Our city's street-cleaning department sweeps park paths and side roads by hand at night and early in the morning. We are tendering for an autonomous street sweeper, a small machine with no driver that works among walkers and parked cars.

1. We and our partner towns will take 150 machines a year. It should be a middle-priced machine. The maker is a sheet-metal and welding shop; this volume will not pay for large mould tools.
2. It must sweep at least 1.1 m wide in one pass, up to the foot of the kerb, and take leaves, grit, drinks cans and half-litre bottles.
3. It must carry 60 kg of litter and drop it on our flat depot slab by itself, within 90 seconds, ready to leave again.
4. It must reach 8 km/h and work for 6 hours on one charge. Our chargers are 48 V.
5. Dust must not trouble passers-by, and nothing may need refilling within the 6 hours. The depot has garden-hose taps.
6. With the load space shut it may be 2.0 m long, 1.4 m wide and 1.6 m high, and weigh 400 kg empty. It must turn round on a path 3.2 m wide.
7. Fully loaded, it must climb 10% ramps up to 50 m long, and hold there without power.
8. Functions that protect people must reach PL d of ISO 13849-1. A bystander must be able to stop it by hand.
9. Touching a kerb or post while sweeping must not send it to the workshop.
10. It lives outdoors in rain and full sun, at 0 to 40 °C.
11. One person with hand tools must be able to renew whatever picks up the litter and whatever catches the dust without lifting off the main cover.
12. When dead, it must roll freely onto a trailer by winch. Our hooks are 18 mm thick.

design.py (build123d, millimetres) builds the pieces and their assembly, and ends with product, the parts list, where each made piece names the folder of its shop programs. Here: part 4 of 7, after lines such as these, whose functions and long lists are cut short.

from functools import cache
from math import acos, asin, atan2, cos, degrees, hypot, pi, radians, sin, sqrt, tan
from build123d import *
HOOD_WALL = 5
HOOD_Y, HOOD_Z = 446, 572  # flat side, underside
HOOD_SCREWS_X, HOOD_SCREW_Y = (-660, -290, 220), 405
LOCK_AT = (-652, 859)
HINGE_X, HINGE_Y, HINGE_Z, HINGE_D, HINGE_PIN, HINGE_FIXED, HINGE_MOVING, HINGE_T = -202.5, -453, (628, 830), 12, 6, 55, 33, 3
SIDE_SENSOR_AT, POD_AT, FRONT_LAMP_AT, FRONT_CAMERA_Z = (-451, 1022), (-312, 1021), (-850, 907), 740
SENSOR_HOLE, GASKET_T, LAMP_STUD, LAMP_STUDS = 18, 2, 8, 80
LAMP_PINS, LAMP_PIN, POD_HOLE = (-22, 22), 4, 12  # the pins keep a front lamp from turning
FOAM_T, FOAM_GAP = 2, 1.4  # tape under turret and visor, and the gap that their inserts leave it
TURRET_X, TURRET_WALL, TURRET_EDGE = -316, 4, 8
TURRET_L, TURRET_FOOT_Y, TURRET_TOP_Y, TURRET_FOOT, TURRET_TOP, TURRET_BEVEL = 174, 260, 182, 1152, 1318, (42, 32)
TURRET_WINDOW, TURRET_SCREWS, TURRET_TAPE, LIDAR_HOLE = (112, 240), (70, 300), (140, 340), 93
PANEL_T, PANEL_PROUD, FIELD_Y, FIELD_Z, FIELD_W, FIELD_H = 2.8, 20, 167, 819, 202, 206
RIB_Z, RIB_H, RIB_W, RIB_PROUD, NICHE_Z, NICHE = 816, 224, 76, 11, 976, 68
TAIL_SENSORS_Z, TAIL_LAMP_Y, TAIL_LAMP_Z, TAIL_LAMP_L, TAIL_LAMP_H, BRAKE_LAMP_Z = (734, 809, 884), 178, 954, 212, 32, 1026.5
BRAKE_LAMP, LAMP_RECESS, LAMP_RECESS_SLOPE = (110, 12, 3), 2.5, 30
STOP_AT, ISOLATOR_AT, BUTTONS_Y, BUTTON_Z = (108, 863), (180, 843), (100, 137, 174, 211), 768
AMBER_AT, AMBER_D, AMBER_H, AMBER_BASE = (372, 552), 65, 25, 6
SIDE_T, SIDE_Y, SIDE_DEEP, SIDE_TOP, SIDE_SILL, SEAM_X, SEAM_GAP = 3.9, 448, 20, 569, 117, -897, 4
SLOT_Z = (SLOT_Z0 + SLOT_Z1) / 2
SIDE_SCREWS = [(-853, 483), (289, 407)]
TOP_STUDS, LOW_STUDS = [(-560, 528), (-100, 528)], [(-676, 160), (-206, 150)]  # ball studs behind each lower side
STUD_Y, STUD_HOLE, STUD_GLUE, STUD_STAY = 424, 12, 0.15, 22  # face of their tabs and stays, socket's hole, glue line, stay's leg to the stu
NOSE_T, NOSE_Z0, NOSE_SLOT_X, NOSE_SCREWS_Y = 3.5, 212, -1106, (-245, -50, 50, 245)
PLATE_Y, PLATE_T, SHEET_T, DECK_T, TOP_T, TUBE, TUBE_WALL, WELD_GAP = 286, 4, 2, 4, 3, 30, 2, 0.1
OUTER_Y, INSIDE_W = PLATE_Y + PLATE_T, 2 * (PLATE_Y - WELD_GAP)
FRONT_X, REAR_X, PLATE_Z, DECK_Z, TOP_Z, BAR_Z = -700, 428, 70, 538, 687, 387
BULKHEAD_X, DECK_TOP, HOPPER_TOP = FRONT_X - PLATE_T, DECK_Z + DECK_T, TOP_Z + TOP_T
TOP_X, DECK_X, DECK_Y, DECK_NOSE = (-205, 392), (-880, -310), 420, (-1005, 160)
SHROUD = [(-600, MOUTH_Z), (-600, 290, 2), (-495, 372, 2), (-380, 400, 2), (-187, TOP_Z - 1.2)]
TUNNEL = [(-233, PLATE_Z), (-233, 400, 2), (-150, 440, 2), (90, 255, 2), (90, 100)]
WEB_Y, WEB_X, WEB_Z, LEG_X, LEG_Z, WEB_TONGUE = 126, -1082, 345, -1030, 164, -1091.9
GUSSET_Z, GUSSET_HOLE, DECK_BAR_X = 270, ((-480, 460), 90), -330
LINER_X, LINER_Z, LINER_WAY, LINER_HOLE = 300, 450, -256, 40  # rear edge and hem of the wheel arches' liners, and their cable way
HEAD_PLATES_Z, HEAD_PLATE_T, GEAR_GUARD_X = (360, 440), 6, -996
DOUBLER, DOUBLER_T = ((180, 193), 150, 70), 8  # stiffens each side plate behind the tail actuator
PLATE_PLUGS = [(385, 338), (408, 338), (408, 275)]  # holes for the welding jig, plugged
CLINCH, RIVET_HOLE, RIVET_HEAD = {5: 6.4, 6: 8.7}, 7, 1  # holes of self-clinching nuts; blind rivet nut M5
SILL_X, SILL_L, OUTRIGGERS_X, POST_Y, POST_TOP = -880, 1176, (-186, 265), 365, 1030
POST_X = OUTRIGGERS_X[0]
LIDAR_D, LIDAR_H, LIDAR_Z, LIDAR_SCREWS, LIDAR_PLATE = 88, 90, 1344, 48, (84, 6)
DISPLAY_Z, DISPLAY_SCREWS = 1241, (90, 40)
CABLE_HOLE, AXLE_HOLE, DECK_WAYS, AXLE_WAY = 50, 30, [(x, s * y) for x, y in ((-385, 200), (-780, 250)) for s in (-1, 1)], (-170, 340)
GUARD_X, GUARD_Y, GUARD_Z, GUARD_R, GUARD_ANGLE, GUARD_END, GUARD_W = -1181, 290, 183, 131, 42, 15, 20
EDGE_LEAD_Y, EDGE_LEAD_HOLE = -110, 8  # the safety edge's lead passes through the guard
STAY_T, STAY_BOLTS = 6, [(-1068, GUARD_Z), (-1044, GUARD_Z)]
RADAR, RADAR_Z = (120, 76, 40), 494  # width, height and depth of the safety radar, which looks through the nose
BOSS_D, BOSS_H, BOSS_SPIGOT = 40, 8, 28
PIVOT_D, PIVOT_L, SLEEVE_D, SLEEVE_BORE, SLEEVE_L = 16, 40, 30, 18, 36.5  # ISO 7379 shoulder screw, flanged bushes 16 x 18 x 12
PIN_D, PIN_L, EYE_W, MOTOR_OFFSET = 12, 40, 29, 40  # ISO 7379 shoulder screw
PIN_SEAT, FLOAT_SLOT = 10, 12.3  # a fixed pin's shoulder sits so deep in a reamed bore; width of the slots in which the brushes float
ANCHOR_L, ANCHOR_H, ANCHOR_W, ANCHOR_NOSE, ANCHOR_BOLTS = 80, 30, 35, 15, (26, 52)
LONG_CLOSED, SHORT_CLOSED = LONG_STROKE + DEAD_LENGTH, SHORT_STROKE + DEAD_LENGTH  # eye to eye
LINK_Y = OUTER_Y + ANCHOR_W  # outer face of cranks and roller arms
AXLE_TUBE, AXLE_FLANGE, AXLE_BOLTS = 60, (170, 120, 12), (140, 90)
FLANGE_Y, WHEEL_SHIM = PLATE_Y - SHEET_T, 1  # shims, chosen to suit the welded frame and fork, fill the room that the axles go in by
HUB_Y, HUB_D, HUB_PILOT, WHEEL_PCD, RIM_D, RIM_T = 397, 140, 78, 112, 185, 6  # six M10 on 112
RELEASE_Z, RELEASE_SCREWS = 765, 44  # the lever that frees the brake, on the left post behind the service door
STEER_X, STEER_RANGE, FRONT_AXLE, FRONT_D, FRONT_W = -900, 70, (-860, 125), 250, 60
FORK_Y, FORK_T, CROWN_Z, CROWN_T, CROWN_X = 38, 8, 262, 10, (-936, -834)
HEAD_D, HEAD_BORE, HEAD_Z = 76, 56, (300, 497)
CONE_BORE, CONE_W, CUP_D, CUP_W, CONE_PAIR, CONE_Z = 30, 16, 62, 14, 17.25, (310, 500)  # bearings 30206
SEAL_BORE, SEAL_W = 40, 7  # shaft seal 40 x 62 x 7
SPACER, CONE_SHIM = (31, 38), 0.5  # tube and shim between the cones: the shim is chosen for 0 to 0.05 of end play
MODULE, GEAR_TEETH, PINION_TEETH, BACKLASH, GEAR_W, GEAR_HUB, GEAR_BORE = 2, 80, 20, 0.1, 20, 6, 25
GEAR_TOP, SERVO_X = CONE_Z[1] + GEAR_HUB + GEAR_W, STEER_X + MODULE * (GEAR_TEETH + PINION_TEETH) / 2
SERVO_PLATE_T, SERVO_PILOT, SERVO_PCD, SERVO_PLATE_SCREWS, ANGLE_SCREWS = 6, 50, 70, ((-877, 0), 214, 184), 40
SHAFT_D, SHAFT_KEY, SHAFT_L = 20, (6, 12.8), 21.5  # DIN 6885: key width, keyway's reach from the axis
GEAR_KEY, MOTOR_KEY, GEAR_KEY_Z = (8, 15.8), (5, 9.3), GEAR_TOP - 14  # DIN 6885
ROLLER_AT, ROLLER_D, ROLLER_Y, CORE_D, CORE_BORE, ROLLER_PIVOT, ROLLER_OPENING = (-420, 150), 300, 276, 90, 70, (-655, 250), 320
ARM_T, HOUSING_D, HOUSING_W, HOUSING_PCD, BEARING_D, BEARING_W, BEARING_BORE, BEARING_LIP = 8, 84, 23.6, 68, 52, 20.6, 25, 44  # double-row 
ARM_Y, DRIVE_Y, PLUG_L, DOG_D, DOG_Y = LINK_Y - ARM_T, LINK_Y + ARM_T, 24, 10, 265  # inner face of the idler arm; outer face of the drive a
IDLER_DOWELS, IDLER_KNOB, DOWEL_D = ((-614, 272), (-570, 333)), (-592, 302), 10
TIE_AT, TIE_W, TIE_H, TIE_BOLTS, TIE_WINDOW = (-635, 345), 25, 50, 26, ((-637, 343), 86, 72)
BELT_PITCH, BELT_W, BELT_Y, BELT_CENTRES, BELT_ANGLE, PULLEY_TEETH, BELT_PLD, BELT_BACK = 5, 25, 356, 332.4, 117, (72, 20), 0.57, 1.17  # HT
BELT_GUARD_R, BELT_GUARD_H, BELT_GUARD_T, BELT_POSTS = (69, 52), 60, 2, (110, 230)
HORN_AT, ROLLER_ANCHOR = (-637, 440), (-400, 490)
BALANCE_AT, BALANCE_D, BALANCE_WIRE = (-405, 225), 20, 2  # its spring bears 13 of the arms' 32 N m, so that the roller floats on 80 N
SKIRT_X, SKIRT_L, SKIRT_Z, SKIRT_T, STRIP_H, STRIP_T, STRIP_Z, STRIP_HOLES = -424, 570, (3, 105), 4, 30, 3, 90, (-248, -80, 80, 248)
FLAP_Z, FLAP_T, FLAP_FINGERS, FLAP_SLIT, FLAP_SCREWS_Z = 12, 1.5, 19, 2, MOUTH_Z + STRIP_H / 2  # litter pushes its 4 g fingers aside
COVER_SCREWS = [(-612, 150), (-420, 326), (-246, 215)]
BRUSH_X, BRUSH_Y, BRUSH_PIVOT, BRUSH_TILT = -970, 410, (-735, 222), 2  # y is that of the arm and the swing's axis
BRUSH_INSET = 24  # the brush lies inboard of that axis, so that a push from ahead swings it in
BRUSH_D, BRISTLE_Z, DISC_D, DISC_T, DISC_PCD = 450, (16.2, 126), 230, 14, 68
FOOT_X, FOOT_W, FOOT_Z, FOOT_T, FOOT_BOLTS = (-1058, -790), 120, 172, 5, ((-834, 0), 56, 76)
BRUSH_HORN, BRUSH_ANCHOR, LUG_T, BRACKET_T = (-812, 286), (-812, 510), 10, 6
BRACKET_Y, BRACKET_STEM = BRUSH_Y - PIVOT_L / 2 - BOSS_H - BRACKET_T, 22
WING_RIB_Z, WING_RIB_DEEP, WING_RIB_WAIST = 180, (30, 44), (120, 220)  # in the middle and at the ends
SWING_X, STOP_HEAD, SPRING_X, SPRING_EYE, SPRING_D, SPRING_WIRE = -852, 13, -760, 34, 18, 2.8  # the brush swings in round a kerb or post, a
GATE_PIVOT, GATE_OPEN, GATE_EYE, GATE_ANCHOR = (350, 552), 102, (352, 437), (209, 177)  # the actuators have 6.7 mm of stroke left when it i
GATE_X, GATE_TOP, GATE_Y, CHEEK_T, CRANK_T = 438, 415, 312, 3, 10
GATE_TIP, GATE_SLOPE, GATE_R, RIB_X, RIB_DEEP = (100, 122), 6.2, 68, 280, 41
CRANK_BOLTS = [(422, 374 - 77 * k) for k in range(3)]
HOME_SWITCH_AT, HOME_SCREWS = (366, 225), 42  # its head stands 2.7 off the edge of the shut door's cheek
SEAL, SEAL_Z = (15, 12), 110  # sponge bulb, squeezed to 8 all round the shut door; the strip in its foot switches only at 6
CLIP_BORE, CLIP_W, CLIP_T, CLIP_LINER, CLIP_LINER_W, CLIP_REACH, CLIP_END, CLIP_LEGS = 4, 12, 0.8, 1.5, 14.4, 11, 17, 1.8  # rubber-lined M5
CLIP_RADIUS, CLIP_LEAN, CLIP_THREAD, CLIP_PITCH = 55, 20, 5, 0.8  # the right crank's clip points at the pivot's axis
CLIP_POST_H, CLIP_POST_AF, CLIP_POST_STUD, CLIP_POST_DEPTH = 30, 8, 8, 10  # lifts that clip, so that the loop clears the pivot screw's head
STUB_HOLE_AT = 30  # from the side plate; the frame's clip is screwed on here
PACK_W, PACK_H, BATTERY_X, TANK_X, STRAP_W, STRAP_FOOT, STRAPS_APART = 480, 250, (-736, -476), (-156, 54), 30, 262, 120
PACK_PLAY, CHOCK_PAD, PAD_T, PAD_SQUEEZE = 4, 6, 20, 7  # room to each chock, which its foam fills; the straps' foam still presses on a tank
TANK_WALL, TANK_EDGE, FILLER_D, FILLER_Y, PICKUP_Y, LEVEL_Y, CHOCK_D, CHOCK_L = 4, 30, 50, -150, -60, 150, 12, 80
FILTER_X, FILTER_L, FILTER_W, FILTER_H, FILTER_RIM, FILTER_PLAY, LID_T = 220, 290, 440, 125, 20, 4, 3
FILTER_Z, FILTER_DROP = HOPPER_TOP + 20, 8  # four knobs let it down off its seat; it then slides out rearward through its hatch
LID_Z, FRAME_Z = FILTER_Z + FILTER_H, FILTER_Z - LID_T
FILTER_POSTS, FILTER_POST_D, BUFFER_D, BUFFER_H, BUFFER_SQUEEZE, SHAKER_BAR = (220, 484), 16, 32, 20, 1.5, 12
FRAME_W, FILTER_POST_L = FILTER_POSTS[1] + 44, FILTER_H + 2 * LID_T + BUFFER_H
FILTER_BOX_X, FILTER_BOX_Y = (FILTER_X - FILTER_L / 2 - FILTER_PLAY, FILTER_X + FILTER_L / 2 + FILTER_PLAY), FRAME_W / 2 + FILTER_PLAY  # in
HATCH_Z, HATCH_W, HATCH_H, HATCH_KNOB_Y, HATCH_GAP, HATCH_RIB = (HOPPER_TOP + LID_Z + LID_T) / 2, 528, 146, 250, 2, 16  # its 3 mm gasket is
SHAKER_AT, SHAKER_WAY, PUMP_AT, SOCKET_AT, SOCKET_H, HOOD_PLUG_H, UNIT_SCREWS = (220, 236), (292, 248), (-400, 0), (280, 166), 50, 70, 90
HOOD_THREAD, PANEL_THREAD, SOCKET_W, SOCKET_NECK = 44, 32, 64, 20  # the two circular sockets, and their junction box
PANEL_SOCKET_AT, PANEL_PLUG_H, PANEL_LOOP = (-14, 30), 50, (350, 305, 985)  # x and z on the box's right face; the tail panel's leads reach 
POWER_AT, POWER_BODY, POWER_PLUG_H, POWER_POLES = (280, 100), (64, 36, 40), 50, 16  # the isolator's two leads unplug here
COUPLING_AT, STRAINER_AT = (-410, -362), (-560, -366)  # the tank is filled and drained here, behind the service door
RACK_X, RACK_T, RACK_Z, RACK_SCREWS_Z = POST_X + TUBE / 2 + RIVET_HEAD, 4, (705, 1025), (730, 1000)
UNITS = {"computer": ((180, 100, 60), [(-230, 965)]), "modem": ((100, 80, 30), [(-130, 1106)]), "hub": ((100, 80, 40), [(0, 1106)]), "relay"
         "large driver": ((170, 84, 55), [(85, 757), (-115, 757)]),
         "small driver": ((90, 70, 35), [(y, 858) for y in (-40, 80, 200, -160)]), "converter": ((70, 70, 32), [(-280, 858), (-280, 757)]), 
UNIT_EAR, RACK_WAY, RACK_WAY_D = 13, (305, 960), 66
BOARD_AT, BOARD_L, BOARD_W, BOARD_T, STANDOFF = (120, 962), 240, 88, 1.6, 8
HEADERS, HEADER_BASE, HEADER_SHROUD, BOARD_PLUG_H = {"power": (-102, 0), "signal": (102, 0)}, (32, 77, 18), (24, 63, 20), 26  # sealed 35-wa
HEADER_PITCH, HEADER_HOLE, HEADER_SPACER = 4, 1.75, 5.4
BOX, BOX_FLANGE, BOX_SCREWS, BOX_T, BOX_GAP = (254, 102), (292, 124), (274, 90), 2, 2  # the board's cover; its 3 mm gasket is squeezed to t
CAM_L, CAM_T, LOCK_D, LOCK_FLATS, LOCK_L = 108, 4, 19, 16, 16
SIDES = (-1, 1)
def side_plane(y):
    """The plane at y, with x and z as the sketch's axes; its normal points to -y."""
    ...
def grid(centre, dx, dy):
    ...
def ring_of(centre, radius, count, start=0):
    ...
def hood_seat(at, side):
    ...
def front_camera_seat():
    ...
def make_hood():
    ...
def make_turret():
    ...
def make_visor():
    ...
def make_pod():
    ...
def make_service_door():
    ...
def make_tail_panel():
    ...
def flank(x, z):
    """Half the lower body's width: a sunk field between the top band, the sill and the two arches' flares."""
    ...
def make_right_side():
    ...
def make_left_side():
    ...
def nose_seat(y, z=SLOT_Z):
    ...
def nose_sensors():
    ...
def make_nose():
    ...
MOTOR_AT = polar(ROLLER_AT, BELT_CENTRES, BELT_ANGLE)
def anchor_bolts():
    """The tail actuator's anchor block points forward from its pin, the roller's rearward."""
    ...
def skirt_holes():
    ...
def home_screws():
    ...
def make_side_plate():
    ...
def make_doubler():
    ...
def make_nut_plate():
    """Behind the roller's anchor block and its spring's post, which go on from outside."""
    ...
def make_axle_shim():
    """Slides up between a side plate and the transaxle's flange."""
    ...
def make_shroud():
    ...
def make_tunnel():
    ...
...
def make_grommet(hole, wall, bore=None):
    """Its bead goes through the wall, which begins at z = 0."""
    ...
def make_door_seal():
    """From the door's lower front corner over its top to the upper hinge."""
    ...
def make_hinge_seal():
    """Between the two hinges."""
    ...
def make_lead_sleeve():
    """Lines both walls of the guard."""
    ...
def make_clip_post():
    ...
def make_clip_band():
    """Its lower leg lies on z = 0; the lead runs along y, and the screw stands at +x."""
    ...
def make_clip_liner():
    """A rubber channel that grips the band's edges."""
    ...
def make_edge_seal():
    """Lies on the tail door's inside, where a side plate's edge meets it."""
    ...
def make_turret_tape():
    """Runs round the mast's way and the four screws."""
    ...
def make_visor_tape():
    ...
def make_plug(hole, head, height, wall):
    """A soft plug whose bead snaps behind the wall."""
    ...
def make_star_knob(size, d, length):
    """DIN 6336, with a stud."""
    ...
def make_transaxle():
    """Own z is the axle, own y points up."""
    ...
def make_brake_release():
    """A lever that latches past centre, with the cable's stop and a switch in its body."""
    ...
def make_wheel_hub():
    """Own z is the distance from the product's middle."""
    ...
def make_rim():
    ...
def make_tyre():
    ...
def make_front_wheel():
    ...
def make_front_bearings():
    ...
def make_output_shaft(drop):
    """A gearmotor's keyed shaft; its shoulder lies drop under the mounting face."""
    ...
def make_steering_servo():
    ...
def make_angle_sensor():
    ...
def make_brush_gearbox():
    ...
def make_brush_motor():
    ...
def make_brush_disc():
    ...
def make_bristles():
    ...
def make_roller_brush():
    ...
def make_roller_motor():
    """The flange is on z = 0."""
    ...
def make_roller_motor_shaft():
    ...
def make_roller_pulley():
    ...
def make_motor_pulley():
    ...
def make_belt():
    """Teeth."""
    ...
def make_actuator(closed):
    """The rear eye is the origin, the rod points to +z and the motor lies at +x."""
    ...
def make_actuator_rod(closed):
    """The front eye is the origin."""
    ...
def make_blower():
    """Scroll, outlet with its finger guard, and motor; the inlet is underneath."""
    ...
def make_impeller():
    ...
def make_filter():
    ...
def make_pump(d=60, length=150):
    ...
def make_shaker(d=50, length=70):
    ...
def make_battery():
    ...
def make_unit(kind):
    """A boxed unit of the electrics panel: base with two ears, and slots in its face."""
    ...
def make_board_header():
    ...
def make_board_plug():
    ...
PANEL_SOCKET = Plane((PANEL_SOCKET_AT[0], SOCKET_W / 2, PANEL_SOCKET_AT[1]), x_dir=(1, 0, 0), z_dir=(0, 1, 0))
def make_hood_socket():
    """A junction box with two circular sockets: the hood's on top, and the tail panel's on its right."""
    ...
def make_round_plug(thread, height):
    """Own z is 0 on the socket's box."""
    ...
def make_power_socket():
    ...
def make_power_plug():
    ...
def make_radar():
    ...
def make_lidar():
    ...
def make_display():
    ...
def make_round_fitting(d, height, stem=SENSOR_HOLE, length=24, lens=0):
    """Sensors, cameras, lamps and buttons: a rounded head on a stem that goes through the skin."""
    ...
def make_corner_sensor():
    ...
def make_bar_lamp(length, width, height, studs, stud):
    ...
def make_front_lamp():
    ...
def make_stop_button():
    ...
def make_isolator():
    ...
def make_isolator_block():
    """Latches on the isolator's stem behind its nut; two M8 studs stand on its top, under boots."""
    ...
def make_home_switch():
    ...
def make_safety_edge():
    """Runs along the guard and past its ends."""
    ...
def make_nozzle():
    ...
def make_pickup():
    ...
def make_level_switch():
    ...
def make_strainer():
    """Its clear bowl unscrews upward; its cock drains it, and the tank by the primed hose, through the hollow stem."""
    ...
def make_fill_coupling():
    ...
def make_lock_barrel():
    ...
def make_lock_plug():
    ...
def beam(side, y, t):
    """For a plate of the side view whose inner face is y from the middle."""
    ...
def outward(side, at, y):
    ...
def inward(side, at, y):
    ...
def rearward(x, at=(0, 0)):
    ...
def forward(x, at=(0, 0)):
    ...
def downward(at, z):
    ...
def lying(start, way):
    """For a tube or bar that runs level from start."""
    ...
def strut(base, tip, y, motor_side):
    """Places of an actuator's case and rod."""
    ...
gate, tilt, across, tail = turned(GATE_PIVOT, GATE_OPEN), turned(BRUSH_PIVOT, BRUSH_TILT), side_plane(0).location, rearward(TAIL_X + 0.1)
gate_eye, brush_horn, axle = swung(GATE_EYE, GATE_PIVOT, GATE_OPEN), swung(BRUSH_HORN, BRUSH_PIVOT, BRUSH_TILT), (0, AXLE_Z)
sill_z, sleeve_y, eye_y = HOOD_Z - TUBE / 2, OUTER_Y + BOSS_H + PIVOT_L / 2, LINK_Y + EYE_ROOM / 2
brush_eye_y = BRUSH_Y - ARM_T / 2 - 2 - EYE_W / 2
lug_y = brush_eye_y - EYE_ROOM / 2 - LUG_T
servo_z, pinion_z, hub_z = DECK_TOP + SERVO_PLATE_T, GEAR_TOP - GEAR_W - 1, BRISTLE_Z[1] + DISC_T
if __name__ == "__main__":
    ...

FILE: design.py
    lid_top, post_end, hatch_x = LID_Z + LID_T, FRAME_Z + FILTER_POST_L, FILTER_BOX_X[1] + LID_T + HATCH_GAP
    gate_struts = [strut(GATE_ANCHOR, gate_eye, s * eye_y, 1) for s in SIDES]
    lift_struts = [strut(BRUSH_ANCHOR, brush_horn, s * brush_eye_y, -1) for s in SIDES] + [strut(ROLLER_ANCHOR, HORN_AT, -eye_y, -1)]
    brushes = [tilt * Pos(0, s * BRUSH_Y, 0) for s in SIDES]
    spindles = [place * Pos(BRUSH_X, -s * BRUSH_INSET, 0) for s, place in zip(SIDES, brushes)]
    pivots = [outward(s, at, y) for at, y in ((GATE_PIVOT, sleeve_y), (ROLLER_PIVOT, sleeve_y), (BRUSH_PIVOT, BRUSH_Y)) for s in SIDES] + [place * Pos(SWING_X, 0, SWING_Z) for place in brushes]
    # On each carrier: the spring's post outboard in front, then the plain bolt in front, the swing's inner stop, the plain bolt behind, and the stop at rest
    foot_posts = [place * Pos(SPRING_X - SPRING_L, s * FOOT_BOLTS[2] / 2, FLOOR_Z) for s, place in zip(SIDES, brushes)]
    foot_screws = [place * Pos(x, s * y, FLOOR_Z) for s, place in zip(SIDES, brushes) for x, y in ((SPRING_X - SPRING_L, -FOOT_BOLTS[2] / 2), (STOP_X, -FOOT_BOLTS[2] / 2), (STOP_X, FOOT_BOLTS[2] / 2), (STOP_X, STOP_Y))]
    arm_posts = [tilt * outward(s, (SPRING_X, FLOOR_Z + SPRING_EYE), BRUSH_Y + ARM_T / 2) for s in SIDES]
    return_springs = [place * rearward(0, (0, SPRING_EYE)) for place in foot_posts]
    balance_eye, balance_anchor = ANCHOR_W / 2, anchor_bolts()[1][0]
    balance_ends = strut(balance_anchor, BALANCE_AT, OUTER_Y + balance_eye, 1)
    skirts = [Plane((SKIRT_X, s * (OUTER_Y + SHEET_T), 0), x_dir=(-s, 0, 0), z_dir=(0, s, 0)).location for s in SIDES] + [rearward(TUNNEL[0][0])]
    flap = forward(SHROUD[0][0] - SHEET_T)
    strips = [place * Pos(0, 0, SKIRT_T) for place in skirts] + [flap * Pos(0, FLAP_SCREWS_Z - STRIP_Z, FLAP_T)]
    cones = [Pos(STEER_X, 0, CONE_Z[0]), downward((STEER_X, 0), CONE_Z[1])]
    packs = [(x, z) for span, z in ((BATTERY_X, DECK_TOP), (TANK_X, HOPPER_TOP)) for x in straps_x(span)]
    tank, board, lock = Pos(sum(TANK_X) / 2, 0, HOPPER_TOP), forward(RACK_X - STANDOFF, BOARD_AT), side_plane(-HOOD_Y).location * Pos(*LOCK_AT)
    chock_out = sqrt((TANK_EDGE + CHOCK_D / 2 + PACK_PLAY) ** 2 - (TANK_EDGE - CHOCK_D / 2) ** 2) - TANK_EDGE
    chocks = [Pos(sum(span) / 2, 0, z) * Rot(0, 0, 90 * k) * Plane((size / 2 + out, -CHOCK_L / 2, CHOCK_D / 2), x_dir=(-1, 0, 0), z_dir=(0, 1, 0)).location
              for span, z, out in ((TANK_X, HOPPER_TOP, chock_out), (BATTERY_X, DECK_TOP, CHOCK_D / 2 + PACK_PLAY)) for k, size in enumerate(2 * (span[1] - span[0], PACK_W))]
    pods = [hood_seat(POD_AT, s).location * Pos(0, 0, 0.3) for s in SIDES]
    on_hood = lambda at, s: hood_seat(at, s).location * Pos(0, 0, 0.04)
    hood_fittings = [front_camera_seat(), *(hood_seat(at, s) for s in SIDES for at in (SIDE_SENSOR_AT, FRONT_LAMP_AT, AMBER_AT))]
    panel_fittings = [((0, NICHE_Z), PANEL_T), *(((0, z), PANEL_PROUD + RIB_PROUD) for z in TAIL_SENSORS_Z)]
    gaskets = [plane.location * downward((0, 0), 0.55 - HOOD_WALL) for plane in hood_fittings]  # squeezed by their nuts
    sensor_nuts = [*(place * Pos(0, 0, GASKET_T) for place in gaskets), *(tail * downward(at, z - PANEL_T) for at, z in panel_fittings),
                   *(plane.location * downward((0, 0), -NOSE_T - 0.2) for plane in nose_sensors())]
    on_panel = lambda at, z: tail * Pos(*at, z)
    on_rack = lambda kind: [forward(RACK_X, at) for at in UNITS[kind][1]]
    release, isolator = forward(POST_X - TUBE / 2 - RIVET_HEAD, (-POST_Y, RELEASE_Z)), on_panel(ISOLATOR_AT, PANEL_T)
    footed = [Pos(*PUMP_AT, DECK_TOP), downward(SHAKER_AT, FRAME_Z), Pos(*SOCKET_AT, lid_top), Pos(*POWER_AT, lid_top)]
    panel_plug = Pos(*SOCKET_AT, lid_top) * PANEL_SOCKET.location
    controls = [STOP_AT, ISOLATOR_AT, *((y, BUTTON_Z) for y in BUTTONS_Y)]
    pinion_place, cam_end = Pos(SERVO_X, 0, 0) * Rot(0, 0, 180 / PINION_TEETH), lock * downward((0, 0), -LOCK_L - 0.2 - CAM_T)
    ends = [Pos(STEER_X, 0, GEAR_TOP), outward(-1, ROLLER_AT, LINK_Y), outward(1, ROLLER_AT, PULLEY_Y)]
    shaft_ends = [downward((SERVO_X, 0), pinion_z), *(place * downward((0, 0), hub_z) for place in spindles)]
    headers, nose_screws = [board * Pos(*at, BOARD_T) for at in HEADERS.values()], [nose_seat(y).location for y in NOSE_SCREWS_Y]
    hood_screws = [(x, s * HOOD_SCREW_Y) for s in SIDES for x in HOOD_SCREWS_X]
    studs, stud_face = TOP_STUDS + LOW_STUDS, lambda at: flank(*at) - SIDE_T - STUD_GLUE
    visor_x, side_nuts_y = TURRET_X + TURRET_L / 2 + FOAM_GAP, (SIDE_Y - SIDE_T - 0.1 - PLATE_T, DECK_Y)
    # Self-clinching nuts, by the sheet that takes them
    small_nuts = {**{f"Side plate {n}": [inward(s, at, PLATE_Y) for at in COVER_SCREWS + home_screws()] for n, s in enumerate(SIDES, 1)},
                  "Gear guard": [rearward(GEAR_GUARD_X + SHEET_T, at) for at in radar_screws()], "Hatch frame": [forward(FILTER_BOX_X[1], at) for at in hatch_knobs()],
                  "Shroud": [rearward(SHROUD[0][0], (u, FLAP_SCREWS_Z)) for u in STRIP_HOLES], "Tunnel": [forward(TUNNEL[0][0] - SHEET_T, (u, STRIP_Z)) for u in STRIP_HOLES],
                  **{f"Roller cover {n}": [inward(s, at, OUTER_Y) for at in skirt_holes()] for n, s in enumerate(SIDES, 1)},
                  "Electrics panel": [rearward(RACK_X + RACK_T, at) for at in unit_screws() + grid(BOARD_AT, *BOX_SCREWS)]}
    large_nuts = {"Deck": [downward(at, DECK_Z) for at in deck_nuts()], "Hopper top": [downward(at, TOP_Z) for at in strap_screws(TANK_X)],
                  "Filter lid": [downward(at, LID_Z) for at in blower_screws() + socket_screws()], "Shaker frame": [Pos(*at, FILTER_Z) for at in shaker_screws()],
                  "Nose bar": [place * downward((0, 0), -NOSE_T - WELD_GAP - PLATE_T) for place in nose_screws],
                  **{f"{end} bracket {n}": [inward(s, at, y)] for end, at, y in zip(("Front", "Rear"), SIDE_SCREWS, side_nuts_y) for n, s in enumerate(SIDES, 1)}}
    # Each pin's shoulder lies in a bore or slot, so that its thread bears no bending
    anchor_pins = [*(outward(s, GATE_ANCHOR, LINK_Y - PIN_SEAT) for s in SIDES), *(outward(s, BRUSH_ANCHOR, lug_y) for s in SIDES), outward(-1, ROLLER_ANCHOR, LINK_Y - PIN_SEAT)]
    rod_pins = [*(outward(s, gate_eye, LINK_Y - CRANK_T) for s in SIDES), *(inward(s, brush_horn, BRUSH_Y + ARM_T / 2 + 0.5) for s in SIDES), outward(-1, HORN_AT, LINK_Y - PIN_SEAT)]
    pin_ends = [place * downward((0, 0), 0) for place in rod_pins + anchor_pins[2:4]]
    anchor_blocks = [*(lying((GATE_ANCHOR[0] + ANCHOR_NOSE, s * (OUTER_Y + ANCHOR_W / 2), GATE_ANCHOR[1]), (-1, 0, 0)) * Rot(0, 0, 90 - 90 * s) for s in SIDES),
                     lying((ROLLER_ANCHOR[0] - ANCHOR_NOSE, -OUTER_Y - ANCHOR_W / 2, ROLLER_ANCHOR[1]), (1, 0, 0))]
    rib = Plane((RIB_X, 0, gate_floor(RIB_X) - SHEET_T - WELD_GAP), x_dir=Vector(0, 0, -1).rotate(Axis.Y, -GATE_SLOPE), z_dir=Vector(1, 0, 0).rotate(Axis.Y, -GATE_SLOPE)).location
    outriggers = [lying((x, s * OUTER_Y, sill_z), (0, s, 0)) for x in OUTRIGGERS_X for s in SIDES]
    outriggers[-1] *= Rot(0, 0, 180)  # its hole faces up
    clip_nut = Pos(OUTRIGGERS_X[1], OUTER_Y + STUB_HOLE_AT, HOOD_Z)
    crank_clip = gate * outward(1, clip_post_at(), LINK_Y + CLIP_POST_H) * Rot(0, 0, -CLIP_LEAN) * Pos(-CLIP_REACH, 0, 0)
    frame_clip = clip_nut * Rot(0, 0, 180) * Pos(-CLIP_REACH, 0, RIVET_HEAD)

    side_plate_piece = make_side_plate()
    doubler_piece = make_doubler()
    nut_plate_piece = make_nut_plate()
    shroud_piece = make_shroud()
    tunnel_piece = make_tunnel()
    hopper_back_piece = make_hopper_back()
    cross_bar_piece = make_cross_bar()

    hopper_top_piece = make_hopper_top()
    bulkhead_piece = make_bulkhead()
    wing_rib_piece = make_wing_rib()
    deck_piece = make_deck()
    web_piece = make_web()
    gusset_piece = make_gusset()
    liner_piece = make_liner()
    head_plate_piece = make_head_plate()
    head_tube_piece = make_head_tube()
    gear_guard_piece = make_gear_guard()
    nose_bar_piece = make_nose_bar()
    sill_piece = make_sill()
    stub_tube_piece = make_stub_tube()
    post_piece = make_post()
    top_bar_piece = make_top_bar()
    mast_piece = make_mast()
    lidar_plate_piece = make_lidar_plate()
    display_plate_piece = make_display_plate()
    front_bracket_piece = make_front_bracket()
    rear_bracket_piece = make_rear_bracket()
    side_tab_piece = make_side_tab()
    side_stay_piece = make_side_stay()
    brush_bracket_piece = make_brush_bracket()
    actuator_lug_piece = make_actuator_lug()
    pivot_boss_piece = make_pivot_boss()
    filter_post_piece = make_filter_post()
    chock_piece = make_chock()
    chock_pad_piece = make_chock_pad()
    small_clinch_nut_piece = make_clinch_nut(5)
    large_clinch_nut_piece = make_clinch_nut(6)
    rivet_nut_piece = make_rivet_nut()
    blanking_plug_piece = make_plug(CLINCH[5], 10, 1.5, PLATE_T)
    guard_piece = make_guard()
    guard_stay_piece = make_guard_stay()
    hex_bolt_8x20 = make_hex_bolt(8, 20)
    guard_nut_piece = make_nut(8, 13, 9.2)
    lead_sleeve_piece = make_lead_sleeve()
    safety_edge_piece = make_safety_edge()
    radar_piece = make_radar()
    deck_grommet_piece = make_grommet(CABLE_HOLE, DECK_T)
    plate_grommet_piece = make_grommet(AXLE_HOLE, PLATE_T)
    liner_grommet_piece = make_grommet(LINER_HOLE, SHEET_T)
    shaker_grommet_piece = make_grommet(POD_HOLE, TOP_T)
    stud_socket_piece = make_grommet(STUD_HOLE, PLATE_T)
    pivot_sleeve_piece = make_pivot_sleeve()
    pivot_bush_piece = make_pivot_bush()
    pivot_screw_piece = make_shoulder_screw(PIVOT_D, PIVOT_L)
    anchor_block_piece = make_anchor_block()
    hex_bolt_8x50 = make_hex_bolt(8, 50)
    fit_bolt_piece = make_fit_bolt()
    door_actuator_piece = make_actuator(LONG_CLOSED)
    door_actuator_rod_piece = make_actuator_rod(LONG_CLOSED)
    lift_actuator_piece = make_actuator(SHORT_CLOSED)
    lift_actuator_rod_piece = make_actuator_rod(SHORT_CLOSED)
    anchor_pin_piece = make_shoulder_screw(PIN_D, PIN_L)
    pin_washer_piece = make_ring(10.5, 20, 2)
    slot_washer_piece = make_ring(PIN_D + 0.2, 24, 1.5)
    pin_nut_piece = make_nut(10, 16, 11.4)
    transaxle_piece = make_transaxle()
    brake_release_piece = make_brake_release()
    axle_shim_piece = make_axle_shim()
    wheel_hub_piece = make_wheel_hub()
    rim_piece = make_rim()
    tyre_piece = make_tyre()
    hex_bolt_10x20 = make_hex_bolt(10, 20)
    bearing_cup_piece = make_bearing_cup()
    bearing_cone_piece = make_bearing_cone()
    kingpin_seal_piece = make_ring(SEAL_BORE, CUP_D, SEAL_W)
    kingpin_piece = make_kingpin()
    cone_spacer_piece = make_cone_spacer()
    cone_shim_piece = make_ring(CONE_BORE, 42, CONE_SHIM)
    fork_crown_piece = make_fork_crown()
    fork_cheek_piece = make_fork_cheek()
    front_wheel_piece = make_front_wheel()
    front_wheel_bearings_piece = make_front_bearings()
    front_axle_piece = make_front_axle()
    wheel_shim_piece = make_ring(25, 35, WHEEL_SHIM)
    hex_bolt_10x25 = make_hex_bolt(10, 25)
    steering_gear_piece = make_steering_gear()
    key_piece = make_key()
    end_washer_piece = make_ring(10.5, 30, 2.5)
    angle_magnet_piece = make_dowel(10, 3)
    servo_plate_piece = make_servo_plate()
    servo_plate_washer_piece = make_ring(6.4, 12, 1.6)
    cap_screw_6x16 = make_cap_screw(6, 16)
    steering_servo_piece = make_steering_servo()
    servo_shaft_piece = make_output_shaft(servo_z - GEAR_TOP - 1)
    steering_pinion_piece = make_steering_pinion()
    shaft_washer_piece = make_ring(8.4, 24, 2)
    hex_bolt_8x16 = make_hex_bolt(8, 16)
    angle_sensor_piece = make_angle_sensor()
    cap_screw_5x8 = make_cap_screw(5, 8)
    idler_arm_piece = make_idler_arm()
    idler_plate_piece = make_idler_plate()
    idler_dowel_piece = make_dowel(DOWEL_D, 2 * ARM_T)
    drive_arm_piece = make_drive_arm()
    tie_bar_piece = make_tie_bar()
    balance_post_piece = make_spring_post(balance_eye, PLATE_T + DOUBLER_T)
    balance_spring_piece = make_pull_spring(BALANCE_D, BALANCE_WIRE, (balance_ends[1].position - balance_ends[0].position).length, Plane.XZ)
    bearing_housing_piece = make_bearing_housing()
    cap_screw_6x20 = make_cap_screw(6, 20)
    roller_bearing_outer_piece = make_roller_bearing_outer()
    roller_bearing_inner_piece = make_roller_bearing_inner()
    idler_hub_piece = make_idler_hub()
    drive_hub_piece = make_drive_hub()
    drive_dog_piece = make_spring_pin(DOG_D, 80)
    roller_brush_piece = make_roller_brush()
    roller_pulley_piece = make_roller_pulley()
    roller_motor_piece = make_roller_motor()
    roller_motor_shaft_piece = make_roller_motor_shaft()
    motor_pulley_piece = make_motor_pulley()
    small_washer_piece = make_ring(5.3, 20, 1.5)
    cap_screw_5x10 = make_cap_screw(5, 10)
    belt_piece = make_belt()
    belt_post_piece = make_belt_post()
    belt_guard_piece = make_belt_guard()
    belt_guard_washer_piece = make_ring(6.4, 18, 1.6)
    button_screw_6x12 = make_button_screw(6, 12)
    roller_cover_piece = make_roller_cover()
    cover_knob_piece = make_star_knob(25, 5, 10)
    button_screw_5x10 = make_button_screw(5, 10)
    skirt_piece = make_skirt()
    flap_piece = make_flap()
    clamp_strip_piece = make_clamp_strip()
    button_screw_5x12 = make_button_screw(5, 12)
    brush_arm_piece = make_brush_arm()
    brush_carrier_piece = make_brush_carrier()
    brush_foot_piece = make_brush_foot()
    cap_screw_8x20 = make_cap_screw(8, 20)
    spring_post_piece = make_spring_post(SPRING_EYE, 20)
    return_spring_piece = make_pull_spring(SPRING_D, SPRING_WIRE, SPRING_L, Plane.YZ)
    brush_gearbox_piece = make_brush_gearbox()
    brush_motor_piece = make_brush_motor()
    brush_shaft_piece = make_output_shaft(CARRIER_Z - hub_z - SHAFT_L - 0.5)
    brush_hub_piece = make_brush_hub()
    brush_disc_piece = make_brush_disc()
    bristles_piece = make_bristles()
    hex_bolt_8x25 = make_hex_bolt(8, 25)
    tail_door_skin_piece = make_gate_skin()
    tail_door_cheek_piece = make_gate_cheek()
    tail_door_rib_piece = make_gate_rib()
    tail_door_crank_piece = make_gate_crank()
    button_screw_8x25 = make_button_screw(8, 25)
    tail_door_seal_piece = make_gate_seal()
    edge_seal_piece = make_edge_seal()
    door_edge_piece = make_gate_edge()
    clip_post_piece = make_clip_post()
    clip_band_piece = make_clip_band()
    clip_liner_piece = make_clip_liner()
    home_switch_piece = make_home_switch()
    battery_piece = make_battery()
    water_tank_piece = make_water_tank()
    filler_cap_piece = make_plug(FILLER_D, 70, 18, TANK_WALL)
    pickup_piece = make_pickup()
    level_switch_piece = make_level_switch()
    strainer_piece = make_strainer()
    fill_coupling_piece = make_fill_coupling()
    coupling_nut_piece = make_nut(SENSOR_HOLE, 24, 4)
    strap_piece = make_strap()
    strap_pad_piece = make_strap_pad()
    cap_screw_6x12 = make_cap_screw(6, 12)
    pump_piece = make_pump()
    nozzle_piece = make_nozzle()
    nozzle_nut_piece = make_nut(10, 16, 5)
    filter_piece = make_filter()
    filter_lid_piece = make_filter_lid()
    filter_cheek_piece = make_filter_cheek()
    hatch_frame_piece = make_hatch_frame()
    filter_hatch_piece = make_filter_hatch()
    hatch_rib_piece = make_hatch_rib()
    hatch_gasket_piece = make_hatch_gasket()
    knob_retainer_piece = make_ring(5, 10, HATCH_GAP)
    shaker_frame_piece = make_shaker_frame()
    louvre_piece = make_louvre()
    filter_buffer_piece = make_ring(FILTER_POST_D + 0.5, BUFFER_D, BUFFER_H + BUFFER_SQUEEZE)
    buffer_washer_piece = make_ring(8.4, BUFFER_D, 2)
    star_knob_piece = make_star_knob(40, 8, 20)
    blower_piece = make_blower()
    impeller_piece = make_impeller()
    shaker_piece = make_shaker()
    hood_socket_piece = make_hood_socket()
    hood_plug_piece = make_round_plug(HOOD_THREAD, HOOD_PLUG_H)
    panel_plug_piece = make_round_plug(PANEL_THREAD, PANEL_PLUG_H)
    power_socket_piece = make_power_socket()
    power_plug_piece = make_power_plug()
    electrics_panel_piece = make_electrics_panel()
    panel_grommet_piece = make_grommet(RACK_WAY_D, RACK_T)
    cap_screw_5x20 = make_cap_screw(5, 20)
    computer_piece = make_unit("computer")
    modem_piece = make_unit("modem")
    sensor_hub_piece = make_unit("hub")
    safety_relay_piece = make_unit("relay")
    large_driver_piece = make_unit("large driver")
    small_driver_piece = make_unit("small driver")
    converter_24_v_piece = make_unit("converter")
    contactor_piece = make_unit("contactor")
    fuse_piece = make_unit("fuse")
    standoff_piece = make_ring(3, 4.2, RACK_T + STANDOFF)
    header_spacer_piece = make_ring(3.2, HEADER_SPACER, RACK_T + STANDOFF)
    cap_screw_3x20 = make_cap_screw(3, 20)
    header_gasket_piece = make_header_gasket()
    vehicle_board_piece = make_vehicle_board()
    board_header_piece = make_board_header()
    board_plug_piece = make_board_plug()
    board_gasket_piece = make_board_gasket()
    board_cover_piece = make_board_cover()
    cap_screw_3x6 = make_cap_screw(3, 6)
    lidar_piece = make_lidar()
    cap_screw_4x12 = make_cap_screw(4, 12)
    display_piece = make_display()
    cap_screw_5x12 = make_cap_screw(5, 12)
    hood_piece = make_hood()
    hood_insert_piece = make_ring(6, 7, 5, -5)
    hood_sleeve_piece = make_hood_sleeve()
    cap_screw_6x40 = make_cap_screw(6, 40)
    door_seal_piece = make_door_seal()
    hinge_seal_piece = make_hinge_seal()
    turret_piece = make_turret()
    turret_tape_piece = make_turret_tape()
    lidar_grommet_piece = make_grommet(LIDAR_HOLE, TURRET_WALL)
    visor_insert_piece = make_ring(3, 4, 6, -6)
    visor_tape_piece = make_visor_tape()
    visor_piece = make_visor()
    button_screw_3x8 = make_button_screw(3, 8)
    pod_piece = make_pod()
    pod_grommet_piece = make_grommet(POD_HOLE, HOOD_WALL, 3)
    tapping_screw_4_2x16 = make_tapping_screw(4.2, 16)
    pod_camera_piece = make_dowel(9.9, 14)
    camera_piece = make_round_fitting(40, 12, lens=20)
    range_sensor_piece = make_round_fitting(34, 7, lens=20)
    corner_sensor_piece = make_corner_sensor()
    front_lamp_piece = make_front_lamp()
    corner_lamp_piece = make_round_fitting(AMBER_D, AMBER_H - AMBER_BASE, length=14 + AMBER_BASE)
    corner_lamp_base_piece = make_ring(SENSOR_HOLE, AMBER_D, AMBER_BASE)
    sensor_gasket_piece = make_ring(SENSOR_HOLE + 0.2, 26, GASKET_T)
    tail_panel_piece = make_tail_panel()
    tail_panel_insert_piece = make_ring(5, 6, 5, -5)
    tail_lamp_piece = make_bar_lamp(TAIL_LAMP_L, TAIL_LAMP_H, 9, (-LAMP_STUDS / 2, LAMP_STUDS / 2), LAMP_STUD)
    brake_lamp_piece = make_bar_lamp(*BRAKE_LAMP, (0,), LAMP_STUD)
    lamp_nut_piece = make_nut(LAMP_STUD, 13, 4)
    stop_button_piece = make_stop_button()
    isolator_piece = make_isolator()
    isolator_block_piece = make_isolator_block()
    push_button_piece = make_round_fitting(27, 12, 22, 34, 16)
    panel_nut_piece = make_nut(22, 27, 4)
    service_door_piece = make_service_door()
    fixed_leaf_piece = make_fixed_leaf()
    moving_leaf_piece = make_moving_leaf()
    hinge_pin_piece = make_dowel(HINGE_PIN, 80)
    lock_barrel_piece = make_lock_barrel()
    lock_plug_piece = make_lock_plug()
    lock_nut_piece = make_nut(LOCK_D, 22, 3)
    lock_cam_piece = make_lock_cam()
    left_side_piece = make_left_side()
    right_side_piece = make_right_side()
    ball_stud_piece = make_ball_stud(stud_face(studs[0]) - STUD_Y)
    long_ball_stud_piece = make_ball_stud(stud_face(studs[-1]) - STUD_Y)
    side_washer_piece = make_ring(6.4, 25, 1.5)
    button_screw_6x16 = make_button_screw(6, 16)
    nose_piece = make_nose()

    assembly = Compound(children=[
        *[beam(s, PLATE_Y, PLATE_T) * side_plate_piece for s in SIDES],  # Side plate
        *[beam(s, PLATE_Y - DOUBLER_T, DOUBLER_T) * doubler_piece for s in SIDES],  # Doubler
        *[beam(s, PLATE_Y - DOUBLER_T, DOUBLER_T) * nut_plate_piece for s in SIDES],  # Nut plate
        across * shroud_piece,  # Shroud-1
        across * tunnel_piece,  # Tunnel-1
        across * hopper_back_piece,  # Hopper back-1
        *[lying((x, -INSIDE_W / 2, z), (0, 1, 0)) * cross_bar_piece for x, z in ((REAR_X - TUBE / 2, BAR_Z + TUBE / 2), (DECK_BAR_X, DECK_Z - TUBE / 2))],  # Cross bar
        Pos(0, 0, TOP_Z) * hopper_top_piece,  # Hopper top-1
        rearward(BULKHEAD_X) * bulkhead_piece,  # Bulkhead-1
        Pos(0, 0, WING_RIB_Z) * wing_rib_piece,  # Wing rib-1
        Pos(0, 0, DECK_Z) * deck_piece,  # Deck-1
        *[beam(s, WEB_Y, PLATE_T) * web_piece for s in SIDES],  # Web
        *[beam(s, WEB_Y, PLATE_T) * gusset_piece for s in SIDES],  # Gusset
        *[side_plane(s * LINER_Y).location * liner_piece for s in SIDES],  # Liner
        *[Pos(0, 0, z) * head_plate_piece for z in HEAD_PLATES_Z],  # Head plate
        Pos(STEER_X, 0, 0) * head_tube_piece,  # Head tube-1
        across * gear_guard_piece,  # Gear guard-1
        Pos(0, 0, SLOT_Z) * nose_bar_piece,  # Nose bar-1
        *[lying((SILL_X, s * HOOD_SCREW_Y, sill_z), (1, 0, 0)) * sill_piece for s in SIDES],  # Sill
        *[place * stub_tube_piece for place in [*outriggers, lying((TURRET_X + TUBE / 2, 0, POST_TOP + TUBE / 2), (1, 0, 0))]],  # Stub tube
        *[Pos(POST_X, s * POST_Y, HOOD_Z) * post_piece for s in SIDES],  # Post
        lying((POST_X, -POST_Y - TUBE / 2, POST_TOP + TUBE / 2), (0, 1, 0)) * top_bar_piece,  # Top bar-1
        Pos(TURRET_X, 0, POST_TOP) * mast_piece,  # Mast-1
        Pos(TURRET_X, 0, LIDAR_Z - LIDAR_PLATE[1]) * lidar_plate_piece,  # Lidar plate-1
        rearward(TURRET_X + TUBE / 2, (0, DISPLAY_Z)) * display_plate_piece,  # Display plate-1
        *[place * front_bracket_piece for place in (forward(SIDE_SCREWS[0][0]), rearward(SIDE_SCREWS[0][0]))],  # Front bracket
        *[beam(s, DECK_Y, PLATE_T) * rear_bracket_piece for s in SIDES],  # Rear bracket
        *[beam(s, STUD_Y - PLATE_T, PLATE_T) * Pos(*at) * side_tab_piece for s in SIDES for at in TOP_STUDS],  # Side tab
        *[Location((x, 0, z), (90 - 90 * s, 0, 0)) * side_stay_piece for s in SIDES for x, z in LOW_STUDS],  # Side stay
        *[beam(s, BRACKET_Y, BRACKET_T) * brush_bracket_piece for s in SIDES],  # Brush bracket
        *[beam(s, lug_y, LUG_T) * actuator_lug_piece for s in SIDES],  # Actuator lug
        *[place * Pos(0, 0, -PIVOT_L / 2 - BOSS_H) * pivot_boss_piece for place in pivots],  # Pivot boss
        *[Pos(*at, FRAME_Z) * filter_post_piece for at in filter_posts()],  # Filter post
        *[place * chock_piece for place in chocks],  # Chock
        *[place * chock_pad_piece for place in chocks],  # Chock pad
        *[place * small_clinch_nut_piece for places in small_nuts.values() for place in places],  # Small clinch nut
        *[place * large_clinch_nut_piece for places in large_nuts.values() for place in places],  # Large clinch nut
        *[place * rivet_nut_piece for place in [*(forward(POST_X - TUBE / 2, (-POST_Y, z)) for z in hinge_screws_z() + release_screws_z()), *(rearward(POST_X + TUBE / 2, at) for at in rack_screws()), clip_nut]],  # Rivet nut
        *[outward(s, at, OUTER_Y) * blanking_plug_piece for s in SIDES for at in PLATE_PLUGS],  # Blanking plug
        Pos(GUARD_X, 0, GUARD_Z) * guard_piece,  # Guard-1
        *[beam(s, WEB_Y + PLATE_T, STAY_T) * guard_stay_piece for s in SIDES],  # Guard stay
        *[outward(s, at, WEB_Y + PLATE_T + STAY_T) * hex_bolt_8x20 for s in SIDES for at in STAY_BOLTS],  # Guard bolt
        *[inward(s, at, WEB_Y) * guard_nut_piece for s in SIDES for at in STAY_BOLTS],  # Guard nut
        rearward(GUARD_X + GUARD_W / 2, (EDGE_LEAD_Y, GUARD_Z)) * lead_sleeve_piece,  # Lead sleeve-1
        Pos(GUARD_X, 0, GUARD_Z) * safety_edge_piece,  # Safety edge-1
        forward(GEAR_GUARD_X, (0, RADAR_Z)) * radar_piece,  # Radar-1
        *[forward(GEAR_GUARD_X - 3, at) * cap_screw_5x10 for at in radar_screws()],  # Radar screw
        *[Pos(*at, DECK_Z) * deck_grommet_piece for at in DECK_WAYS],  # Deck grommet
        *[outward(s, AXLE_WAY, PLATE_Y) * plate_grommet_piece for s in SIDES],  # Plate grommet

        *[Pos(LINER_WAY, s * LINER_Y, LINER_TOP - SHEET_T) * liner_grommet_piece for s in SIDES],  # Liner grommet
        *[Pos(*SHAKER_WAY, z) * shaker_grommet_piece for z in (LID_Z, FRAME_Z)],  # Shaker grommet
        *[outward(s, at, STUD_Y - PLATE_T) * stud_socket_piece for s in SIDES for at in studs],  # Stud socket
        *[place * pivot_sleeve_piece for place in pivots],  # Pivot sleeve
        *[place * end * pivot_bush_piece for place in pivots for end in (Pos(0, 0, SLEEVE_L / 2), downward((0, 0), -SLEEVE_L / 2))],  # Pivot bush
        *[place * Pos(0, 0, -PIVOT_L / 2) * pivot_screw_piece for place in pivots],  # Pivot screw
        *[place * anchor_block_piece for place in anchor_blocks],  # Anchor block
        *[outward(-1, at, LINK_Y) * hex_bolt_8x50 for at in anchor_bolts()[1]],  # Anchor bolt
        *[outward(s, at, LINK_Y) * fit_bolt_piece for s in SIDES for at in anchor_bolts()[0]],  # Fit bolt
        *[inward(s, at, PLATE_Y - DOUBLER_T) * guard_nut_piece for s in SIDES for at in anchor_bolts()[0]],  # Fit nut
        *[case * door_actuator_piece for case, _ in gate_struts],  # Door actuator
        *[rod * door_actuator_rod_piece for _, rod in gate_struts],  # Door actuator rod
        *[case * lift_actuator_piece for case, _ in lift_struts],  # Lift actuator
        *[rod * lift_actuator_rod_piece for _, rod in lift_struts],  # Lift actuator rod
        *[place * anchor_pin_piece for place in anchor_pins],  # Anchor pin
        *[place * anchor_pin_piece for place in rod_pins],  # Rod pin
        *[place * pin_washer_piece for place in pin_ends],  # Pin washer
        rod_pins[-1] * slot_washer_piece,  # Slot washer-1
        *[place * Pos(0, 0, 2) * pin_nut_piece for place in pin_ends],  # Pin nut
        across * Pos(*axle) * transaxle_piece,  # Transaxle-1
        release * brake_release_piece,  # Brake release-1
        *[release * Pos(*at, 3) * cap_screw_5x20 for at in ring_of((0, 0), RELEASE_SCREWS / 2, 2, 90)],  # Release screw
        *[beam(s, FLANGE_Y, SHEET_T) * axle_shim_piece for s in SIDES],  # Axle shim
        *[outward(s, at, OUTER_Y) * hex_bolt_10x20 for s in SIDES for at in grid(axle, *AXLE_BOLTS)],  # Axle bolt
        *[outward(s, axle, 0) * wheel_hub_piece for s in SIDES],  # Wheel hub
        *[outward(s, axle, 0) * rim_piece for s in SIDES],  # Rim
        *[outward(s, axle, 0) * tyre_piece for s in SIDES],  # Tyre
        *[outward(s, at, HUB_Y + RIM_T) * hex_bolt_10x20 for s in SIDES for at in ring_of(axle, WHEEL_PCD / 2, 6, 30)],  # Wheel bolt
        *[place * bearing_cup_piece for place in cones],  # Bearing cup
        *[place * bearing_cone_piece for place in cones],  # Bearing cone
        Pos(STEER_X, 0, HEAD_Z[0] + 1) * kingpin_seal_piece,  # Kingpin seal-1
        Pos(STEER_X, 0, 0) * kingpin_piece,  # Kingpin-1
        Pos(STEER_X, 0, 0) * cone_spacer_piece,  # Cone spacer-1
        Pos(STEER_X, 0, CONE_Z[1] - CONE_W - CONE_SHIM) * cone_shim_piece,  # Cone shim-1
        Pos(0, 0, CROWN_Z) * fork_crown_piece,  # Fork crown-1
        *[beam(s, FORK_Y, FORK_T) * fork_cheek_piece for s in SIDES],  # Fork cheek
        across * Pos(*FRONT_AXLE) * front_wheel_piece,  # Front wheel-1
        across * Pos(*FRONT_AXLE) * front_wheel_bearings_piece,  # Front wheel bearings-1
        across * Pos(*FRONT_AXLE) * front_axle_piece,  # Front axle-1
        *[outward(s, FRONT_AXLE, FORK_Y - WHEEL_SHIM) * wheel_shim_piece for s in SIDES],  # Wheel shim
        *[outward(s, FRONT_AXLE, FORK_Y + FORK_T) * hex_bolt_10x25 for s in SIDES],  # Front axle bolt
        Pos(STEER_X, 0, CONE_Z[1]) * steering_gear_piece,  # Steering gear-1
        *[place * key_piece for place in (Pos(STEER_X, 0, GEAR_KEY_Z), outward(1, ROLLER_AT, BELT_Y))],  # Key
        *[place * end_washer_piece for place in ends],  # End washer
        *[place * Pos(0, 0, 2.5) * hex_bolt_10x20 for place in ends],  # End bolt
        Pos(STEER_X, 0, GEAR_TOP + 2.5 + 6.4) * angle_magnet_piece,  # Angle magnet-1
        Pos(0, 0, DECK_TOP) * servo_plate_piece,  # Servo plate-1
        *[Pos(*at, servo_z) * servo_plate_washer_piece for at in grid(*SERVO_PLATE_SCREWS)],  # Servo plate washer
        *[Pos(*at, servo_z + 1.6) * cap_screw_6x16 for at in grid(*SERVO_PLATE_SCREWS)],  # Servo plate screw
        Pos(SERVO_X, 0, servo_z) * steering_servo_piece,  # Steering servo-1
        pinion_place * Pos(0, 0, servo_z) * servo_shaft_piece,  # Servo shaft-1
        *[downward(at, DECK_TOP) * cap_screw_6x16 for at in ring_of((SERVO_X, 0), SERVO_PCD / 2, 4, 45)],  # Servo screw
        pinion_place * Pos(0, 0, pinion_z) * steering_pinion_piece,  # Steering pinion-1
        *[place * shaft_washer_piece for place in shaft_ends],  # Shaft washer
        *[place * Pos(0, 0, 2) * hex_bolt_8x16 for place in shaft_ends],  # Shaft bolt
        Pos(STEER_X, 0, servo_z) * angle_sensor_piece,  # Angle sensor-1
        *[Pos(*at, servo_z + 3) * cap_screw_5x8 for at in ring_of((STEER_X, 0), ANGLE_SCREWS / 2, 2)],  # Angle sensor screw
        beam(-1, ARM_Y, ARM_T) * idler_arm_piece,  # Idler arm-1
        beam(-1, LINK_Y, ARM_T) * idler_plate_piece,  # Idler plate-1
        *[outward(-1, at, ARM_Y) * idler_dowel_piece for at in IDLER_DOWELS],  # Idler dowel
        beam(1, LINK_Y, ARM_T) * drive_arm_piece,  # Drive arm-1
        outward(1, TIE_AT, -ARM_Y) * tie_bar_piece,  # Tie bar-1
        *[outward(s, at, y) * hex_bolt_10x25 for s, y in zip(SIDES, (LINK_Y, DRIVE_Y)) for at in tie_bolts()],  # Tie bolt
        *[place * balance_post_piece for place in (outward(1, balance_anchor, OUTER_Y), inward(1, BALANCE_AT, LINK_Y))],  # Balance post
        balance_ends[0] * balance_spring_piece,  # Balance spring-1
        *[outward(s, ROLLER_AT, 0) * bearing_housing_piece for s in SIDES],  # Bearing housing
        *[outward(s, at, DRIVE_Y) * cap_screw_6x20 for s in SIDES for at in housing_screws()],  # Housing screw
        *[outward(s, ROLLER_AT, LINK_Y - BEARING_W) * roller_bearing_outer_piece for s in SIDES],  # Roller bearing outer
        *[outward(s, ROLLER_AT, LINK_Y - BEARING_W) * roller_bearing_inner_piece for s in SIDES],  # Roller bearing inner
        outward(-1, ROLLER_AT, 0) * idler_hub_piece,  # Idler hub-1
        outward(1, ROLLER_AT, 0) * drive_hub_piece,  # Drive hub-1
        *[Pos(ROLLER_AT[0], s * DOG_Y, ROLLER_AT[1] - 40) * drive_dog_piece for s in SIDES],  # Drive dog
        across * Pos(*ROLLER_AT) * roller_brush_piece,  # Roller brush-1
        outward(1, ROLLER_AT, 0) * roller_pulley_piece,  # Roller pulley-1
        outward(1, MOTOR_AT, LINK_Y) * Rot(0, 0, -2 * BELT_ANGLE) * roller_motor_piece,  # Roller motor-1
        outward(1, MOTOR_AT, LINK_Y) * roller_motor_shaft_piece,  # Roller motor shaft-1
        *[outward(1, at, DRIVE_Y) * cap_screw_6x16 for at in motor_screws()],  # Motor screw
        outward(1, MOTOR_AT, 0) * motor_pulley_piece,  # Motor pulley-1
        *[place * small_washer_piece for place in (outward(1, MOTOR_AT, PULLEY_Y), cam_end)],  # Small washer
        *[place * Pos(0, 0, 1.5) * cap_screw_5x10 for place in (outward(1, MOTOR_AT, PULLEY_Y), cam_end)],  # Small end screw
        side_plane(BELT_Y).location * belt_piece,  # Belt-1
        *[outward(1, at, DRIVE_Y) * belt_post_piece for at in belt_posts()],  # Belt post
        outward(1, ROLLER_AT, DRIVE_Y) * Rot(0, 0, -BELT_ANGLE) * belt_guard_piece,  # Belt guard-1
        *[outward(1, at, DRIVE_Y + BELT_GUARD_H + BELT_GUARD_T + 0.1) * belt_guard_washer_piece for at in belt_posts()],  # Belt guard washer
        *[outward(1, at, DRIVE_Y + BELT_GUARD_H + BELT_GUARD_T + 1.7) * button_screw_6x12 for at in belt_posts()],  # Belt guard screw
        *[beam(s, OUTER_Y, SHEET_T) * roller_cover_piece for s in SIDES],  # Roller cover
        *[outward(-1, at, OUTER_Y + SHEET_T) * cover_knob_piece for at in COVER_SCREWS],  # Cover knob
        *[outward(1, at, OUTER_Y + SHEET_T) * button_screw_5x10 for at in COVER_SCREWS],  # Cover screw
        *[place * skirt_piece for place in skirts],  # Skirt
        flap * flap_piece,  # Flap-1
        *[place * clamp_strip_piece for place in strips],  # Clamp strip
        *[place * Pos(u, STRIP_Z, STRIP_T) * button_screw_5x12 for place in strips[:3] for u in STRIP_HOLES],  # Skirt screw
        *[strips[3] * Pos(u, STRIP_Z, STRIP_T) * button_screw_5x10 for u in STRIP_HOLES],  # Flap screw
        *[tilt * beam(s, BRUSH_Y - ARM_T / 2, ARM_T) * brush_arm_piece for s in SIDES],  # Brush arm
        *[place * brush_carrier_piece for place in brushes],  # Brush carrier
        *[place * way_up * brush_foot_piece for place, way_up in zip(brushes, (downward((0, 0), CARRIER_Z), Pos(0, 0, FOOT_Z)))],  # Brush foot
        *[place * cap_screw_8x20 for place in foot_screws],  # Foot bolt
        *[place * downward((0, 0), FOOT_Z - FLOOR_Z) * guard_nut_piece for place in foot_screws + foot_posts],  # Foot nut
        *[place * spring_post_piece for place in foot_posts + arm_posts],  # Spring post
        *[place * downward((0, 0), -ARM_T) * guard_nut_piece for place in arm_posts],  # Post nut
        *[place * return_spring_piece for place in return_springs],  # Return spring
        *[place * downward(at, FOOT_Z) * hex_bolt_8x16 for place in spindles for at in gearbox_bolts()],  # Gearbox bolt
        *[place * Pos(0, 0, CARRIER_Z) * brush_gearbox_piece for place in spindles],  # Brush gearbox
        *[place * Pos(0, 0, CARRIER_Z) * brush_motor_piece for place in spindles],  # Brush motor
        *[place * Pos(0, 0, CARRIER_Z) * brush_shaft_piece for place in spindles],  # Brush shaft
        *[place * Pos(0, 0, hub_z) * brush_hub_piece for place in spindles],  # Brush hub
        *[place * Pos(0, 0, BRISTLE_Z[1]) * brush_disc_piece for place in spindles],  # Brush disc
        *[place * Pos(0, 0, BRISTLE_Z[1]) * bristles_piece for place in spindles],  # Bristles
        *[place * downward(at, BRISTLE_Z[1]) * hex_bolt_8x25 for place in spindles for at in ring_of((0, 0), DISC_PCD / 2, 3, 60)],  # Disc bolt
        gate * across * tail_door_skin_piece,  # Tail door skin-1
        *[gate * beam(s, GATE_Y, CHEEK_T) * tail_door_cheek_piece for s in SIDES],  # Tail door cheek
        gate * rib * tail_door_rib_piece,  # Tail door rib-1
        *[gate * beam(s, GATE_Y + CHEEK_T, CRANK_T) * tail_door_crank_piece for s in SIDES],  # Tail door crank
        *[gate * outward(s, at, LINK_Y) * button_screw_8x25 for s in SIDES for at in CRANK_BOLTS],  # Crank screw
        *[gate * inward(s, at, GATE_Y) * guard_nut_piece for s in SIDES for at in CRANK_BOLTS],  # Crank nut
        *[rearward(x, (0, z)) * tail_door_seal_piece for x, z in ((REAR_X, BAR_Z + TUBE / 2), (TUNNEL[-1][0] + SHEET_T, SEAL_Z))],  # Tail door seal
        *[gate * side_plane(s * (PLATE_Y + PLATE_T / 2)).location * edge_seal_piece for s in SIDES],  # Edge seal
        gate * across * door_edge_piece,  # Door edge-1
        gate * outward(1, clip_post_at(), LINK_Y) * clip_post_piece,  # Clip post-1
        *[place * clip_band_piece for place in (crank_clip, frame_clip)],  # Clip band
        *[place * clip_liner_piece for place in (crank_clip, frame_clip)],  # Clip liner
        crank_clip * Pos(CLIP_REACH, 0, CLIP_LEGS) * cap_screw_5x10,  # Crank clip screw-1
        frame_clip * Pos(CLIP_REACH, 0, CLIP_LEGS) * cap_screw_5x20,  # Frame clip screw-1
        *[outward(s, HOME_SWITCH_AT, OUTER_Y) * home_switch_piece for s in SIDES],  # Home switch
        *[outward(s, at, OUTER_Y + 3) * cap_screw_5x10 for s in SIDES for at in home_screws()],  # Home switch screw
        Pos(sum(BATTERY_X) / 2, 0, DECK_TOP) * battery_piece,  # Battery-1
        tank * water_tank_piece,  # Water tank-1
        tank * Pos(0, FILLER_Y, PACK_H + 0.3) * filler_cap_piece,  # Filler cap-1
        tank * Pos(0, PICKUP_Y, PACK_H + 0.3) * pickup_piece,  # Pickup-1
        tank * Pos(0, LEVEL_Y, PACK_H + 0.3) * level_switch_piece,  # Level switch-1
        Pos(*COUPLING_AT, DECK_TOP) * fill_coupling_piece,  # Fill coupling-1
        Pos(*STRAINER_AT, DECK_TOP) * strainer_piece,  # Strainer-1
        *[downward(at, DECK_Z) * coupling_nut_piece for at in (COUPLING_AT, STRAINER_AT)],  # Coupling nut
        *[rearward(x, (0, z)) * strap_piece for x, z in packs],  # Strap
